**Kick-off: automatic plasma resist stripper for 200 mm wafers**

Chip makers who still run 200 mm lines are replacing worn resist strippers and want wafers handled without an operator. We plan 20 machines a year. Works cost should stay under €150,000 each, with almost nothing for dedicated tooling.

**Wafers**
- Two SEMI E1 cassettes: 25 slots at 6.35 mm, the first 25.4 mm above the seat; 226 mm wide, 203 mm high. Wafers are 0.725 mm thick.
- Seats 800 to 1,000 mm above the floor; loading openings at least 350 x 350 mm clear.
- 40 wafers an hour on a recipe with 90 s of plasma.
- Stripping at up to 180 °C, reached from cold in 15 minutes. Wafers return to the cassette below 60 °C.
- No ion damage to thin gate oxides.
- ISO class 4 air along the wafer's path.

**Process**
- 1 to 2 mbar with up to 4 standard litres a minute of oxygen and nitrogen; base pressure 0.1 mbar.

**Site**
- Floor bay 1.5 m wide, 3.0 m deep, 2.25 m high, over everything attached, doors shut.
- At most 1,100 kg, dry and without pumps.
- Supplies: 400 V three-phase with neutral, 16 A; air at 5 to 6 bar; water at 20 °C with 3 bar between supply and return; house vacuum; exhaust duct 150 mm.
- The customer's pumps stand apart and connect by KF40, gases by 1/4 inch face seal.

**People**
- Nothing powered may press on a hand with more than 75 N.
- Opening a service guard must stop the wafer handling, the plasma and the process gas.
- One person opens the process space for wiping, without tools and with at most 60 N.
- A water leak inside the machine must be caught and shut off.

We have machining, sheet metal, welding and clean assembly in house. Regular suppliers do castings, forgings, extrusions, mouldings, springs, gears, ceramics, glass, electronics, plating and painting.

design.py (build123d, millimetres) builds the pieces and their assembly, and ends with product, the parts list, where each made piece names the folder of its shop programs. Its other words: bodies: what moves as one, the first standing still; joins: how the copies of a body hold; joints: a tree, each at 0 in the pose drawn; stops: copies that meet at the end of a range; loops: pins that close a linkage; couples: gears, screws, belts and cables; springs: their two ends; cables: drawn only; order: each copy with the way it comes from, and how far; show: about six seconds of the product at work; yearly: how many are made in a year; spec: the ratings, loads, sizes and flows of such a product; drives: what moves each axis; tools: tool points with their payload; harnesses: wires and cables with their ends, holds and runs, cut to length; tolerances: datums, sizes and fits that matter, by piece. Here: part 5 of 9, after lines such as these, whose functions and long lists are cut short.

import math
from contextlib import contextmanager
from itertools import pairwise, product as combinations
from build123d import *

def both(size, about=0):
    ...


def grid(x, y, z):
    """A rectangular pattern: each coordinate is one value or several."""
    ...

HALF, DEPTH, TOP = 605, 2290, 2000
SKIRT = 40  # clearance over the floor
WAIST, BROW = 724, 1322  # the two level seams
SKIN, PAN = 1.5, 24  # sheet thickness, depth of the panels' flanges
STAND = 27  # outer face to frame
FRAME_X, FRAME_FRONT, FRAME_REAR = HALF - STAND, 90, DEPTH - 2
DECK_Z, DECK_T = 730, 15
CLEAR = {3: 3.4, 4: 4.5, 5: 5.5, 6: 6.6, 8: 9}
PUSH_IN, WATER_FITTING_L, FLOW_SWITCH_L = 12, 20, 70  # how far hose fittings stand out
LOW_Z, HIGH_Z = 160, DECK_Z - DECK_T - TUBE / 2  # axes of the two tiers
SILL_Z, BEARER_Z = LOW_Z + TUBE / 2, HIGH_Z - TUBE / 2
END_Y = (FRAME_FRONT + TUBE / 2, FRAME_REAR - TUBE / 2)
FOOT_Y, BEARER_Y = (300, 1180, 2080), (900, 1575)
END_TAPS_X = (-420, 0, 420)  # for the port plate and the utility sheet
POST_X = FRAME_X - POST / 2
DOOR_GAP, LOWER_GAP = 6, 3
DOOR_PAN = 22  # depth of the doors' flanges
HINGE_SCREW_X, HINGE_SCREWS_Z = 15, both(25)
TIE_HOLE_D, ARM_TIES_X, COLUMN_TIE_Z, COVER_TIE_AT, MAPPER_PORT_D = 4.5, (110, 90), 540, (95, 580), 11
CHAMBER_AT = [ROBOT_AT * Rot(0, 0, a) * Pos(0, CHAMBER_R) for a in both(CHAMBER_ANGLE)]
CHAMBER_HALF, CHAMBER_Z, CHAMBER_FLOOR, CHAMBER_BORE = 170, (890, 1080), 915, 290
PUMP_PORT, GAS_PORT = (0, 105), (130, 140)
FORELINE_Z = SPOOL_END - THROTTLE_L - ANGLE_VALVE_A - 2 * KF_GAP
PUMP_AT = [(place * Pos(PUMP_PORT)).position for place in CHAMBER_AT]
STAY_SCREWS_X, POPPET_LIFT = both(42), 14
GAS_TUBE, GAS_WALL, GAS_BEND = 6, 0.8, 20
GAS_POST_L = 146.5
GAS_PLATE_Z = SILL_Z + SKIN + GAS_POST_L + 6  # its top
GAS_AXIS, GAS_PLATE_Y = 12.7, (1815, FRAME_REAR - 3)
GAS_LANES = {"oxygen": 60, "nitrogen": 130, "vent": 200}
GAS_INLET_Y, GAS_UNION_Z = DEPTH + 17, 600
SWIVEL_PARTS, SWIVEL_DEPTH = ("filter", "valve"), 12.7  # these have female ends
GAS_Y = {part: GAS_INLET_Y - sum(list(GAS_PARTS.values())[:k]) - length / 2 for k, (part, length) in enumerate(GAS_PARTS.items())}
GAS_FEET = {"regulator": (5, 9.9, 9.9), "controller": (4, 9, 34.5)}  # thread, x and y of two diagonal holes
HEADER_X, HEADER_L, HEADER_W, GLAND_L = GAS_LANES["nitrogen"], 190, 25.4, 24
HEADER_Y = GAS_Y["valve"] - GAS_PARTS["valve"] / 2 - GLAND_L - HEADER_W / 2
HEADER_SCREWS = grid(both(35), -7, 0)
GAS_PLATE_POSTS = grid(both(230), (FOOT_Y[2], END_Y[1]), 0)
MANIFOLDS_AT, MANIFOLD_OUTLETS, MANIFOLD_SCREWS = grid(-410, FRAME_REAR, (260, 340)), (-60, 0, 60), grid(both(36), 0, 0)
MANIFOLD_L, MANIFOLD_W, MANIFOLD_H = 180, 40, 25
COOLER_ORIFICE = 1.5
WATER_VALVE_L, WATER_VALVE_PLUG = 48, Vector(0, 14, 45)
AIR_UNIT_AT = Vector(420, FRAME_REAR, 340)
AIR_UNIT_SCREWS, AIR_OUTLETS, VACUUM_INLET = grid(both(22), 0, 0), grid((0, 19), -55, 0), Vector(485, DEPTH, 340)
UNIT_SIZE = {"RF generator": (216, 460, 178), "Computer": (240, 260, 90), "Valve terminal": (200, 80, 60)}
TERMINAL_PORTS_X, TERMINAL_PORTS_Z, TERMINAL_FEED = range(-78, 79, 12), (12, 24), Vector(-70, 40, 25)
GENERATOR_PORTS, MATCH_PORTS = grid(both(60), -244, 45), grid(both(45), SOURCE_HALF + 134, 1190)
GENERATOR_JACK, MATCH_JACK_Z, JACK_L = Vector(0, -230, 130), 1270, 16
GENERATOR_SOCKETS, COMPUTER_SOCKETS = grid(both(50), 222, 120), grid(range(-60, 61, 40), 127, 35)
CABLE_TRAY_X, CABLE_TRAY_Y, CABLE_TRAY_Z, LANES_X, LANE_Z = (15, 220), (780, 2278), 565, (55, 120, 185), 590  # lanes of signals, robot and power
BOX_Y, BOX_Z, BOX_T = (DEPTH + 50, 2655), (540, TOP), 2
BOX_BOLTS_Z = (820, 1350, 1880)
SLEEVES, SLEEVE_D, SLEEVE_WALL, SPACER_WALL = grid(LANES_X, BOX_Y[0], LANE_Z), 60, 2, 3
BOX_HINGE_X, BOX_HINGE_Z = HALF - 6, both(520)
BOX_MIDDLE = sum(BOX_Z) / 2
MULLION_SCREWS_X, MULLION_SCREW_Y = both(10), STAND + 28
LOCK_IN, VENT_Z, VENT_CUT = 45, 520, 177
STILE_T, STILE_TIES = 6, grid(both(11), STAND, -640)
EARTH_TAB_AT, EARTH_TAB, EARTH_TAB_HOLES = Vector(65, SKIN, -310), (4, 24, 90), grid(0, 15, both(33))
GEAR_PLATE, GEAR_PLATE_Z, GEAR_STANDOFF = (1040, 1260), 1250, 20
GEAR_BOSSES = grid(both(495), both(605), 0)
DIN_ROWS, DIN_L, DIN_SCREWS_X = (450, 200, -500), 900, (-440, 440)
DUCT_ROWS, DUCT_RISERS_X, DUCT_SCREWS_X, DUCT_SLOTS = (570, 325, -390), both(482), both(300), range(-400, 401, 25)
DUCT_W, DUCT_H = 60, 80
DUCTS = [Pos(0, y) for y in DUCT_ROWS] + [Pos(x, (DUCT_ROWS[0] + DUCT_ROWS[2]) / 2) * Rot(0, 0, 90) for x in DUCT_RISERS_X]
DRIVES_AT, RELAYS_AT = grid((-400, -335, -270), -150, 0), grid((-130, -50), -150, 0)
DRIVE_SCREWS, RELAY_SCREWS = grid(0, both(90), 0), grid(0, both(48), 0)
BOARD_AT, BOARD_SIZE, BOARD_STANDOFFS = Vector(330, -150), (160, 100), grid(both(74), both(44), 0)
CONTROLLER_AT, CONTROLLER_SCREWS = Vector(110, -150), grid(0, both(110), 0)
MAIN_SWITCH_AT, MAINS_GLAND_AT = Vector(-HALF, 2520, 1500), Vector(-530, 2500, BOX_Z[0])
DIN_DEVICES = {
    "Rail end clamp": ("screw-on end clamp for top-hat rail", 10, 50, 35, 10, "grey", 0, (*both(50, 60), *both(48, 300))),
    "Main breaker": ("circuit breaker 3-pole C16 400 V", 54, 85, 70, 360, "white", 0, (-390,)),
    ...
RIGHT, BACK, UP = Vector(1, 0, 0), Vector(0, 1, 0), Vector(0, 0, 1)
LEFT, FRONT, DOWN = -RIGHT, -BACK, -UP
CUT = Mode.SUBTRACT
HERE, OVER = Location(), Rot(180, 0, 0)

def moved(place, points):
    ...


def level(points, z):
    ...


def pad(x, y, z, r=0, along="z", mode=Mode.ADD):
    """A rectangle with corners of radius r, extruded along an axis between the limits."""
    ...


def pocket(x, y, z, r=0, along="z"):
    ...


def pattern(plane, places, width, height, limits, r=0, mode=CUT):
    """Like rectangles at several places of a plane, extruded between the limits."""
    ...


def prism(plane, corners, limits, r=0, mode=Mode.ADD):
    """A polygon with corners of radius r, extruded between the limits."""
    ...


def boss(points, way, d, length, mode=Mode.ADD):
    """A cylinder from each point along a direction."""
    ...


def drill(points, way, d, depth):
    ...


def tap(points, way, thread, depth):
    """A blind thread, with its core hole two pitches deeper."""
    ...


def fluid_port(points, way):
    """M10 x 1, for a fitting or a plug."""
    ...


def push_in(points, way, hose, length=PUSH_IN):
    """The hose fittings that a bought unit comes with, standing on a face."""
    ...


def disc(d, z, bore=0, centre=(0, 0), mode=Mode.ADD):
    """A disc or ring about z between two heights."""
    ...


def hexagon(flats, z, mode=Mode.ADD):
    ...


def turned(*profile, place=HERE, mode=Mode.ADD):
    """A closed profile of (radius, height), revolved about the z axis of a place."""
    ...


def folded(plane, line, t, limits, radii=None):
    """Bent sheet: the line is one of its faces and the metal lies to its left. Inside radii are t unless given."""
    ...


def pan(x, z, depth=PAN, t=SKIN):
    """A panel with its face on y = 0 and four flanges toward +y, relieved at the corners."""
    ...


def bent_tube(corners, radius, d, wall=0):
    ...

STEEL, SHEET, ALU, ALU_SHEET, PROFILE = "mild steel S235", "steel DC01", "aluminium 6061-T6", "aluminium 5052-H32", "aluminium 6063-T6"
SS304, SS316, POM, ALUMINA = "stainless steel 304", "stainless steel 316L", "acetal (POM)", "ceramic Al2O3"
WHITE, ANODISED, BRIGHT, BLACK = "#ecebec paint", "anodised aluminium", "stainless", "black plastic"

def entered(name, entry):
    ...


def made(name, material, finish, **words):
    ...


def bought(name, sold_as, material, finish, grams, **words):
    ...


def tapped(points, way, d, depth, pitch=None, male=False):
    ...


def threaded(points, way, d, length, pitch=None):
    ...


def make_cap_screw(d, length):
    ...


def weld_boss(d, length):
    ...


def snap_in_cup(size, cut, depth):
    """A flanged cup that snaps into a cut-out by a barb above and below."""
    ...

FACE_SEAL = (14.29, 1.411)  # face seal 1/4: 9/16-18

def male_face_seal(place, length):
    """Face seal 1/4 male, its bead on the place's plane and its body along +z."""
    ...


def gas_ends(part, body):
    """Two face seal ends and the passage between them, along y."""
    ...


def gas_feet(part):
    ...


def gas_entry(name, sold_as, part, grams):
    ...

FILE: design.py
@bought("Gas inlet cap", "face seal 1/4 cap with gasket, taken off at hook-up", SS316, BRIGHT, 30, threads=tapped((0, 0, -SWIVEL_DEPTH), UP, FACE_SEAL[0], 10, FACE_SEAL[1]))
def make_gas_inlet_cap():
    with BuildPart() as cap:
        hexagon(19.05, (-SWIVEL_DEPTH, 6))
        drill((0, 0, 0), DOWN, FACE_SEAL[0], SWIVEL_DEPTH)
    return cap.part


@made("Gas panel post", STEEL, WHITE)
def make_gas_panel_post():
    return weld_boss(20, GAS_POST_L)


@gas_entry("Mass flow controller", "mass flow controller 1/4 face seal, 10 slm, 28.5 wide, 24 V 4 W", "controller", 830)
def make_mass_flow_controller():
    with BuildPart() as controller:
        pad(28.5, 80, (0, 29.4))
        pad(27.5, 78, (29.4, 122), 2)
        pad(12.5, 31, (122, 128), 2)
        gas_ends("controller", 80)
    return controller.part


@gas_entry("Soft vent valve", "two-stage vent restrictor 1/4 face seal, with needle", "controller", 560)
def make_soft_vent_valve():
    with BuildPart() as valve:
        pad(28.5, 80, (0, 29.4))
        turned((0, 29.4), (7, 29.4), (7, 55), (11, 55), (11, 72), (0, 72))
        gas_ends("controller", 80)
    return valve.part


@gas_entry("Gas valve", "gas diaphragm valve 1/4 face seal, female swivel ends with gaskets, air to open, 10 bar", "valve", 280)
def make_gas_valve():
    with BuildPart() as valve:
        pad(28.5, 28.5, (0, 24))
        turned((0, 24), (13, 24), (13, 38), (17, 38), (17, 70), (15, 72), (2.5, 72), (2.5, 66), (0, 66))
        gas_ends("valve", 28.5)
    return valve.part


@bought("Gas weld gland", "face seal 1/4 male weld connector, 24 long", SS316, BRIGHT, 18, threads=threaded((0, 0, 4.8), UP, FACE_SEAL[0], 8.7, FACE_SEAL[1]))
def make_gas_weld_gland():
    with BuildPart() as gland:
        male_face_seal(HERE, GLAND_L)
    return gland.part


@made("Gas header", SS316, BRIGHT)
def make_gas_header():
    with BuildPart() as header:
        pad(HEADER_L, HEADER_W, 2 * GAS_AXIS)
        drill((HEADER_L / 2, 0, 0), LEFT, 4.6, HEADER_L - 18)
        drill(grid([x - HEADER_X for x in GAS_LANES.values()], HEADER_W / 2, 0), FRONT, 4, HEADER_W / 2)
        drill(level(HEADER_SCREWS, GAS_AXIS), DOWN, CLEAR[4], 2 * GAS_AXIS)
    return header.part


@made("Gas plate", ALU, ANODISED)
def make_gas_plate():
    with BuildPart() as plate:
        pad(500, GAS_PLATE_Y, (-6, 0), 8)
        drill(GAS_PLATE_POSTS, DOWN, CLEAR[6], 6)
        drill([p for x in both(HEADER_X) for p in moved(Pos(x, HEADER_Y), HEADER_SCREWS)], DOWN, 4, 6)
        for part, (thread, _, _) in GAS_FEET.items():
            drill([at + p for at in gas_places(part) for p in gas_feet(part)], DOWN, CLEAR[thread], 6)
    return plate.part


def gas_places(part, lanes=GAS_LANES):
    return grid([side * GAS_LANES[lane] for side in (1, -1) for lane in lanes], GAS_Y[part], 0)


def gas_way(side, place):
    """The corners of the line from a header to the union under its chamber."""
    port, z = (place * Pos(GAS_PORT)).position, GAS_PLATE_Z + GAS_AXIS
    start = side * (HEADER_X + HEADER_L / 2)
    across = [(port.X, HEADER_Y, z)] if side > 0 else [(start - 55, y, z) for y in (HEADER_Y, port.Y)]
    return [(start, HEADER_Y, z), *across, (port.X, port.Y, z), (port.X, port.Y, GAS_UNION_Z - 5)]


def gas_line(side, place):
    with BuildPart() as line:
        bent_tube(gas_way(side, place), GAS_BEND, GAS_TUBE, GAS_WALL)
    return line.part


@made("Gas feed tube", SS316, BRIGHT)
def make_gas_feed_tube():
    with BuildPart() as tube:
        disc(GAS_TUBE, (GAS_UNION_Z + 5, CHAMBER_Z[0] - 10), GAS_TUBE - 2 * GAS_WALL)
    return tube.part


@bought("Gas union", "straight tube union 6 mm, two ferrules, 316L", SS316, BRIGHT, 40)
def make_gas_union():
    with BuildPart() as union:
        disc(10, 20)
        for z in ((-19, -7), 7, (7, 19)):
            hexagon(14, z)
        disc(4.6, 10, mode=CUT)
        for way in (UP, DOWN):
            drill(way * 5, way, GAS_TUBE, 14)
    return union.part


@made("Right gas line", SS316, BRIGHT)
def make_right_gas_line():
    return gas_line(1, CHAMBER_AT[0])


@made("Left gas line", SS316, BRIGHT)
def make_left_gas_line():
    return gas_line(-1, CHAMBER_AT[1])


# ---------------------------------------------------------------- Services


@made("Utility sheet", SHEET, WHITE)
def make_utility_sheet():
    with BuildPart() as sheet:
        pad(2 * FRAME_X + 4, (FRAME_REAR, DEPTH), (SKIRT, WAIST - 1), 2, "y")
        drill(grid(END_TAPS_X, DEPTH, (LOW_Z, HIGH_Z)), FRONT, CLEAR[6], 2)
        drill(grid([p.X for p in PUMP_AT], DEPTH, FORELINE_Z), FRONT, 60, 2)
        drill(grid([p.X + x for p in PUMP_AT for x in STAY_SCREWS_X], DEPTH, FORELINE_Z), FRONT, CLEAR[5], 2)
        drill(grid([p.X for p in gas_places("regulator")], DEPTH, GAS_PLATE_Z + GAS_AXIS), FRONT, 26, 2)
        drill(VACUUM_INLET, FRONT, 14.2, 2)
        pocket((LANES_X[0] - 32, LANES_X[-1] + 32), (FRAME_REAR, DEPTH), both(32, LANE_Z), 30, "y")  # round the cable sleeves
        drill(MANIFOLDS_AT + [MANIFOLDS_AT[1] + UP * WATER_VALVE_PLUG.Z, AIR_UNIT_AT], BACK, 20, 2)
        drill([at + p for at in MANIFOLDS_AT for p in MANIFOLD_SCREWS] + [AIR_UNIT_AT + p for p in AIR_UNIT_SCREWS], BACK, CLEAR[5], 2)
    return sheet.part


@made("Water manifold", ALU, ANODISED)
def make_water_manifold():
    """An orifice throttles the cooling plate's short branch, which would else starve the two chambers."""
    cooler, *chambers = grid(MANIFOLD_OUTLETS, -MANIFOLD_W, 0)
    with BuildPart() as bar:
        pad(MANIFOLD_L, (-MANIFOLD_W, 0), MANIFOLD_H)
        drill((MANIFOLD_L / 2, -MANIFOLD_W / 2, 0), LEFT, 8.5, MANIFOLD_L - 20)
        fluid_port((MANIFOLD_L / 2, -MANIFOLD_W / 2, 0), LEFT)
        for points, way, d in (([cooler], BACK, COOLER_ORIFICE), (chambers, BACK, 7), ([Vector()], FRONT, 7.5)):
            drill(points, way, d, MANIFOLD_W / 2)
            fluid_port(points, way)
        tap(MANIFOLD_SCREWS, FRONT, 5, 10)
    return bar.part


@bought("Air service unit", "air filter regulator with dump valve and pressure switch, push-in 8, 10 bar", "aluminium", "grey paint", 650, threads=tapped(AIR_UNIT_SCREWS, FRONT, 5, 10))
def make_air_service_unit():
    with BuildPart() as unit:
        pad(60, (-55, 0), 50, 4)
        turned((0, -110), (12, -110), (20, -95), (20, 25), (16, 25), (16, 70), (0, 70), place=Pos(0, -30))
        boss((0, -67, 0), BACK, 14, 85)
        drill((0, -67, 0), BACK, 8, 85)
        push_in(AIR_OUTLETS[1], FRONT, 6)
        drill(AIR_UNIT_SCREWS, FRONT, 5, 10)
    return unit.part


VACUUM_UNION = "bulkhead push-in union M14 x 1, hose 6, with its nut"


@bought("Vacuum inlet", VACUUM_UNION, "brass C360", "nickel", 22, threads=threaded((0, 0, 0), DOWN, 14, 24, 1))
def make_vacuum_inlet():
    with BuildPart() as union:
        hexagon(17, (0, 8))
        disc(14, (-24, 0))
        disc(6, (-24, 8), mode=CUT)
    return union.part


@bought("Vacuum inlet nut", VACUUM_UNION, "brass C360", "nickel", 3, threads=tapped((0, 0, -2), DOWN, 14, 4, 1))
def make_vacuum_inlet_nut():
    with BuildPart() as nut:
        hexagon(17, (-6, -2))
        disc(14, (-6, -2), mode=CUT)
    return nut.part


@bought("Flow switch", "water flow switch 2 l/min, M10 x 1 to push-in 8, reed contact, 10 bar, 24 V", "brass C360", "nickel", 130, threads=threaded((0, 0, 0), DOWN, 10, 7, 1))
def make_flow_switch():
    with BuildPart() as switch:
        hexagon(22, (0, FLOW_SWITCH_L - PUSH_IN))
        disc(10, (-7, 0))
        push_in((0, 0, FLOW_SWITCH_L - PUSH_IN), UP, 8)
        drill((0, 0, -7), UP, 6, FLOW_SWITCH_L)
    return switch.part


@bought("Water inlet valve", "solenoid water valve 2/2, normally shut, swivel M10 x 1 to push-in 8, 10 bar, 24 V 5 W", "brass C360", "nickel", 380, threads=threaded((0, 0, 0), FRONT, 10, 7, 1))
def make_water_inlet_valve():
    """The leak sensor feeds its coil, so a wet tray shuts the water off."""
    with BuildPart() as valve:
        boss((0, -7, 0), BACK, 10, 7)
        boss((0, 0, 0), BACK, 16, 10)
        pad(26, (10, WATER_VALVE_L), 26, 3, "y")
        pad(28, (WATER_VALVE_PLUG.Y, WATER_VALVE_L - 4), (13, WATER_VALVE_PLUG.Z + 10), 4)  # coil
        push_in((0, WATER_VALVE_L, 0), BACK, 8)
        drill((0, -7, 0), BACK, 6, WATER_VALVE_L + 7)
    return valve.part


@bought("Water check valve", "non-return valve M10 x 1 to push-in 8, with sealing ring, 10 bar", "brass C360", "nickel", 75, threads=threaded((0, 0, 0), DOWN, 10, 7, 1))
def make_water_check_valve():
    with BuildPart() as valve:
        hexagon(16, (0, WATER_VALVE_L - PUSH_IN))
        disc(10, (-7, 0))
        push_in((0, 0, WATER_VALVE_L - PUSH_IN), UP, 8)
        drill((0, 0, -7), UP, 6, WATER_VALVE_L)
    return valve.part


@made("Cable tray", SHEET, WHITE)
def make_cable_tray():
    """It hangs by six ears from the tubes under the decks."""
    (left, right), floor = CABLE_TRAY_X, CABLE_TRAY_Z
    with BuildPart() as tray:
        folded(Plane.XZ, [(left, BEARER_Z), (left, floor - SKIN), (right, floor - SKIN), (right, BEARER_Z)], SKIN, [-y for y in CABLE_TRAY_Y])
        ears = [CABLE_TRAY_Y[0] - 60, *BEARER_Y, END_Y[1], CABLE_TRAY_Y[1] + 90]
        for front, rear in zip(ears, ears[1:]):
            pocket((left, right), (front + 20, rear - 20), (floor + 25, DECK_Z), 10, "x")
        pattern(Plane.XY, grid([x + dx for x in LANES_X for dx in both(14)], range(CABLE_TRAY_Y[0] + 20, CABLE_TRAY_Y[1], 100), 0), 4, 12, both(5, floor), 1.5)  # for ties
    return tray.part


@entered("Earth screw", {"bought": "ISO4762 M5x10", "material": SS304, "finish": BRIGHT})
def make_earth_screw():
    return make_cap_screw(5, 10)

def unit_feet(name):
    width, depth, _ = UNIT_SIZE[name]
    return grid(both(width / 2 + 9), both(depth / 2 - 20) if depth > 300 else 0, 0)


def deck_unit(name):
    width, depth, height = UNIT_SIZE[name]
    pad(width + 36, depth, (0, 2), 4)
    pad(width, depth, (2, height), 3)
    drill(unit_feet(name), UP, CLEAR[5], 2)
    return width, depth, height


@bought("RF generator", "RF generator 13.56 MHz 1 kW, water cooled, 230 V 1600 W", "aluminium", "grey paint", 17000)
def make_rf_generator():
    with BuildPart() as unit:
        width, depth, height = deck_unit("RF generator")
        boss(GENERATOR_JACK, FRONT, 15.88, JACK_L)  # N jack
        boss(GENERATOR_PORTS, BACK, 13, 14)  # water
        drill(GENERATOR_PORTS, BACK, 8, 14)
        pattern(Plane.ZX, [(p.Z, p.X) for p in GENERATOR_SOCKETS], 28, 40, (GENERATOR_SOCKETS[0].Y, depth / 2), 2)  # mains and control sockets
        pattern(Plane.XY, grid(0, range(-150, 151, 30), 0), 150, 8, (height - 2, height), 3)
    return unit.part


@bought("Computer", "fanless industrial computer, 24 V 45 W", "aluminium", "black anodised", 3800)
def make_computer():
    with BuildPart() as unit:
        width, depth, height = deck_unit("Computer")
        pattern(Plane.XY, grid(range(-105, 106, 15), 0, 0), 9, depth, (height - 15, height))
        pattern(Plane.ZX, [(p.Z, p.X) for p in COMPUTER_SOCKETS], 18, 24, (COMPUTER_SOCKETS[0].Y, depth / 2))  # sockets
    return unit.part


@bought("Valve terminal", "valve terminal, 14 solenoid pilot valves, the third on a pressure reducer set to 2 bar, 24 V 14 W, push-in 4", "aluminium", "grey plastic", 1350)
def make_valve_terminal():
    with BuildPart() as unit:
        width, depth, height = deck_unit("Valve terminal")
        pattern(Plane.XY, grid(range(-84, 85, 12), 0, 0), 1, depth, (height - 28, height))
        drill(grid(TERMINAL_PORTS_X, -depth / 2, TERMINAL_PORTS_Z), BACK, 4, 12)
        push_in(TERMINAL_FEED, BACK, 8)
        pad(both(5, TERMINAL_PORTS_X[2]), depth - 20, (height, height + 20))  # reducer for the cooling plate's pins
    return unit.part


# ---------------------------------------------------------------- Rear box


@made("Box back", SHEET, WHITE)
def make_box_back():
    """Both sides of the box are folded from the same sheet."""
    with BuildPart() as sheet:
        folded(Plane.XY, [(-HALF, BOX_Y[1]), (-HALF, BOX_Y[0]), (HALF, BOX_Y[0]), (HALF, BOX_Y[1])], BOX_T, BOX_Z)
        drill(grid(both(POST_X), BOX_Y[0], BOX_BOLTS_Z), BACK, CLEAR[8], BOX_T)
        drill(SLEEVES, BACK, SLEEVE_D + 0.2, BOX_T)
        drill(MAIN_SWITCH_AT, RIGHT, 22.3, BOX_T)
    return sheet.part


@made("Box top", SHEET, WHITE)
def make_box_top():
    with BuildPart() as sheet:
        pad(2 * (HALF - BOX_T), (BOX_Y[0] + BOX_T, BOX_Y[1] - DOOR_PAN), BOX_T)
        fillet(sheet.edges().filter_by(Axis.Z).group_by(Axis.Y)[0], BOX_T)
        drill(grid(MULLION_SCREWS_X, BOX_Y[1] - MULLION_SCREW_Y, -BOX_T), UP, CLEAR[5], 2 * BOX_T)
    return sheet.part


@made("Box floor", SHEET, WHITE)
def make_box_floor():
    with BuildPart() as sheet:
        add(make_box_top())
        drill((MAINS_GLAND_AT.X, MAINS_GLAND_AT.Y, -BOX_T), UP, 22.3, 2 * BOX_T)
    return sheet.part


@made("Box spacer tube", STEEL, WHITE)
def make_box_spacer_tube():
    size, z = BOX_Y[0] - DEPTH, (BOX_BOLTS_Z[0] - 40, BOX_BOLTS_Z[-1] + 40)
    with BuildPart() as tube:
        pad(size, (DEPTH, BOX_Y[0]), z, 2 * SPACER_WALL)
        pocket(size - 2 * SPACER_WALL, (DEPTH + SPACER_WALL, BOX_Y[0] - SPACER_WALL), z, SPACER_WALL)
        drill(grid(0, DEPTH, BOX_BOLTS_Z), BACK, CLEAR[8], size)
    return tube.part


@made("Cable sleeve", STEEL, WHITE)
def make_cable_sleeve():
    with BuildPart() as tube:
        disc(SLEEVE_D, (-BOX_T, BOX_Y[0] - FRAME_REAR + 5), SLEEVE_D - 2 * SLEEVE_WALL)
    return tube.part


@made("Box stile", STEEL, WHITE)
def make_box_stile():
    """In a door's coordinates: the outer face is y = 0."""
    with BuildPart() as bar:
        pad(2 * (HALF - BOX_T - BOX_HINGE_X + HINGE_SCREW_X), (STAND, STAND + STILE_T), BOX_Z[1] - BOX_Z[0] - 2 * BOX_T)
        drill(grid(0, STAND, [z + dz for z in BOX_HINGE_Z for dz in HINGE_SCREWS_Z]), BACK, 5, STILE_T)
        drill(STILE_TIES, BACK, TIE_HOLE_D, STILE_T)
    return bar.part


@made("Box mullion", STEEL, WHITE)
def make_box_mullion():
    half = BOX_Z[1] - BOX_MIDDLE - BOX_T
    with BuildPart() as strip:
        folded(Plane.YZ, [(STAND + 40, half), (STAND + 2, half), (STAND + 2, -half), (STAND + 40, -half)], 4, 40)
        drill(grid(MULLION_SCREWS_X, MULLION_SCREW_Y, -half), UP, 5, 2 * half)
    return strip.part


@made("Door earth tab", STEEL, WHITE)
def make_door_earth_tab():
    """Stands on edge inside a box door: the fan's cable is tied to it, and the earth strap screwed to it."""
    (thickness, height, length), (eye, thread) = EARTH_TAB, moved(Pos(EARTH_TAB[0] / 2, 0), EARTH_TAB_HOLES)
    with BuildPart() as tab:
        pad(thickness, (0, height), length)
        fillet(tab.edges().filter_by(Axis.X).group_by(Axis.Y)[-1], 6)
        drill(eye, LEFT, TIE_HOLE_D, thickness)
        drill(thread, LEFT, 5, thickness)
    return tab.part


@made("Box door", SHEET, WHITE)
def make_box_door():
    """The hinge's seam is x = 0."""
    with BuildPart() as door:
        pan((DOOR_GAP / 2, BOX_HINGE_X - 2), BOX_Z[1] - BOX_Z[0], DOOR_PAN)
        pattern(Plane.XZ, grid(BOX_HINGE_X / 2, both(VENT_Z), 0), VENT_CUT, VENT_CUT, (-SKIN, 0), 2)
        drill((BOX_HINGE_X - LOCK_IN, 0, 0), BACK, 22.3, SKIN)
    return door.part


LOCK = "quarter-turn cabinet lock 22, double bit, with cam"


@bought("Box lock housing", LOCK, "zinc", "chrome", 45)
def make_box_lock_housing():
    with BuildPart() as housing:
        turned((6.05, 4), (14, 4), (14, 0), (11, 0), (11, -SKIN), (11.75, -SKIN), (11, -8), (11, -STAND - 6), (6.05, -STAND - 6))
    return housing.part


@bought("Box lock cam", LOCK, STEEL, "zinc steel", 40)
def make_box_lock_cam():
    with BuildPart() as cam:
        disc(12, (-STAND - 6, 2))
        pad(8, 3, (2, 6))
        pad((-10, 36), 18, (-STAND - 10, -STAND - 6), 4)
    return cam.part


def box_vent(depth):
    with BuildPart() as vent:
        snap_in_cup((VENT_CUT + 27, VENT_CUT + 27), (VENT_CUT, VENT_CUT), 20)
        if depth:
            pad(125, (20, depth), 125, 8, "y")
            drill((0, 20, 0), BACK, 116, depth)
            boss((0, 20, 0), BACK, 50, depth - 25)  # motor, the blades left off
        pattern(Plane.ZX, grid(range(-72, 73, 16), 0, 0), 8, 150, (-3, 20))
    return vent.part


@bought("Box filter fan", "flush snap-in filter fan for a 177 square opening, 100 m3/h, 230 V 19 W", "ABS V0", "light grey plastic", 800)
def make_box_filter_fan():
    return box_vent(70)


@bought("Box outlet filter", "flush snap-in outlet filter for a 177 square opening", "ABS V0", "light grey plastic", 250)
def make_box_outlet_filter():
    return box_vent(0)


@bought("Main switch", "main switch 3-pole 25 A 400 V, lockable, single hole 22", "PA6", "red plastic", 190, threads=threaded((0, 0, 0), DOWN, 22, 14, 1.5))
def make_main_switch():
    with BuildPart() as switch:
        pad(64, 64, (0, 6), 5)
        disc(48, (6, 18))
        pad(14, 56, (18, 34), 4)
        disc(22, (-14, 0))
        disc(20, (-60, -14))
    return switch.part


@bought("Mains gland", "cable gland M22 x 1.5, cable 9 to 14", "PA6", "grey plastic", 14, threads=threaded((0, 0, 0), DOWN, 22, 12, 1.5))
def make_mains_gland():
    with BuildPart() as gland:
        hexagon(27, (0, 6))
        turned((0, -12), (11, -12), (11, 6), (13, 8), (13, 22), (9, 28), (0, 28))
        disc(13, (-12, 28), mode=CUT)
    return gland.part


@bought("Box panel nut", "panel nut M22 x 1.5", "PA6", "grey plastic", 4, threads=tapped((0, 0, -BOX_T), DOWN, 22, 6, 1.5))
def make_box_panel_nut():
    with BuildPart() as nut:
        hexagon(27, (-BOX_T - 6, -BOX_T))
        disc(22, (-BOX_T - 6, -BOX_T), mode=CUT)
    return nut.part


@made("Gear plate boss", STEEL, WHITE)
def make_gear_plate_boss():
    return weld_boss(25, GEAR_STANDOFF)


DUCT_SCREWS = [p for place in DUCTS for p in moved(place, grid(DUCT_SCREWS_X, 0, 0))]


def gear_screws():
    """M4 screws of what is screwed to the gear plate."""
    units = [at + p for at in DRIVES_AT for p in DRIVE_SCREWS] + [at + p for at in RELAYS_AT for p in RELAY_SCREWS]
    return units + [CONTROLLER_AT + p for p in CONTROLLER_SCREWS]


@made("Gear plate", "galvanised steel DX51D", "zinc steel")
def make_gear_plate():
    with BuildPart() as plate:
        pad(*GEAR_PLATE, (-2.5, 0), 5)
        drill(GEAR_BOSSES, DOWN, CLEAR[6], 2.5)
        drill(grid(DIN_SCREWS_X, DIN_ROWS, 0) + DUCT_SCREWS + gear_screws(), DOWN, 4, 2.5)
        drill([BOARD_AT + p for p in BOARD_STANDOFFS], DOWN, 3, 2.5)
    return plate.part


@bought("DIN rail", "top-hat rail 35 x 7.5, EN 60715, 900 long", STEEL, "zinc steel", 300)
def make_din_rail():
    with BuildPart() as rail:
        half = [(13.5, 0), (13.5, 6.5), (17.5, 6.5), (17.5, 7.5), (12.5, 7.5), (12.5, 1)]
        prism(Plane.YZ, half + [(-y, z) for y, z in half[::-1]], DIN_L)
        drill(grid(DIN_SCREWS_X, 0, 0), UP, CLEAR[4], 1)
    return rail.part


@bought("Wiring duct", "slotted wiring duct 60 x 80, 900 long", "PVC", "grey plastic", 420)
def make_wiring_duct():
    with BuildPart() as duct:
        pad(DIN_L, DUCT_W, (0, DUCT_H))
        pocket(DIN_L, DUCT_W - 4, (2, DUCT_H))
        pattern(Plane.XY, grid(DUCT_SLOTS, 0, 0), 14, DUCT_W, (12, DUCT_H))
        drill(grid(DUCT_SCREWS_X, 0, 0), UP, CLEAR[4], 2)
    return duct.part


@bought("Riser duct", "slotted wiring duct 60 x 80, 900 long", "PVC", "grey plastic", 410)
def make_riser_duct():
    """The fingers are broken out where the middle duct joins it."""
    with BuildPart() as duct:
        add(make_wiring_duct())
        pocket(both(28, DUCT_ROWS[1] - DUCTS[-1].position.Y), DUCT_W, (2, DUCT_H))
    return duct.part


def make_din_device(name):
    _, width, height, depth, *_ = DIN_DEVICES[name]
    poles = min(max(round(width / 18), 1), 6)
    with BuildPart() as device:
        pad(width, height, (2, 0.75 * depth))
        pad(width, 0.5 * height, (0.75 * depth, depth))
        half = [(17.6, 2), (17, 6.5), (17.6, 6.5), (17.6, 7.5)]  # clips onto rail EN 60715
        prism(Plane.YZ, half + [(-y, z) for y, z in half[::-1]], width, mode=CUT)
        drill(grid([(k + 0.5) * width / poles - width / 2 for k in range(poles)], both(0.38 * height), 0.75 * depth), DOWN, 6, 5)  # terminals
    return device.part
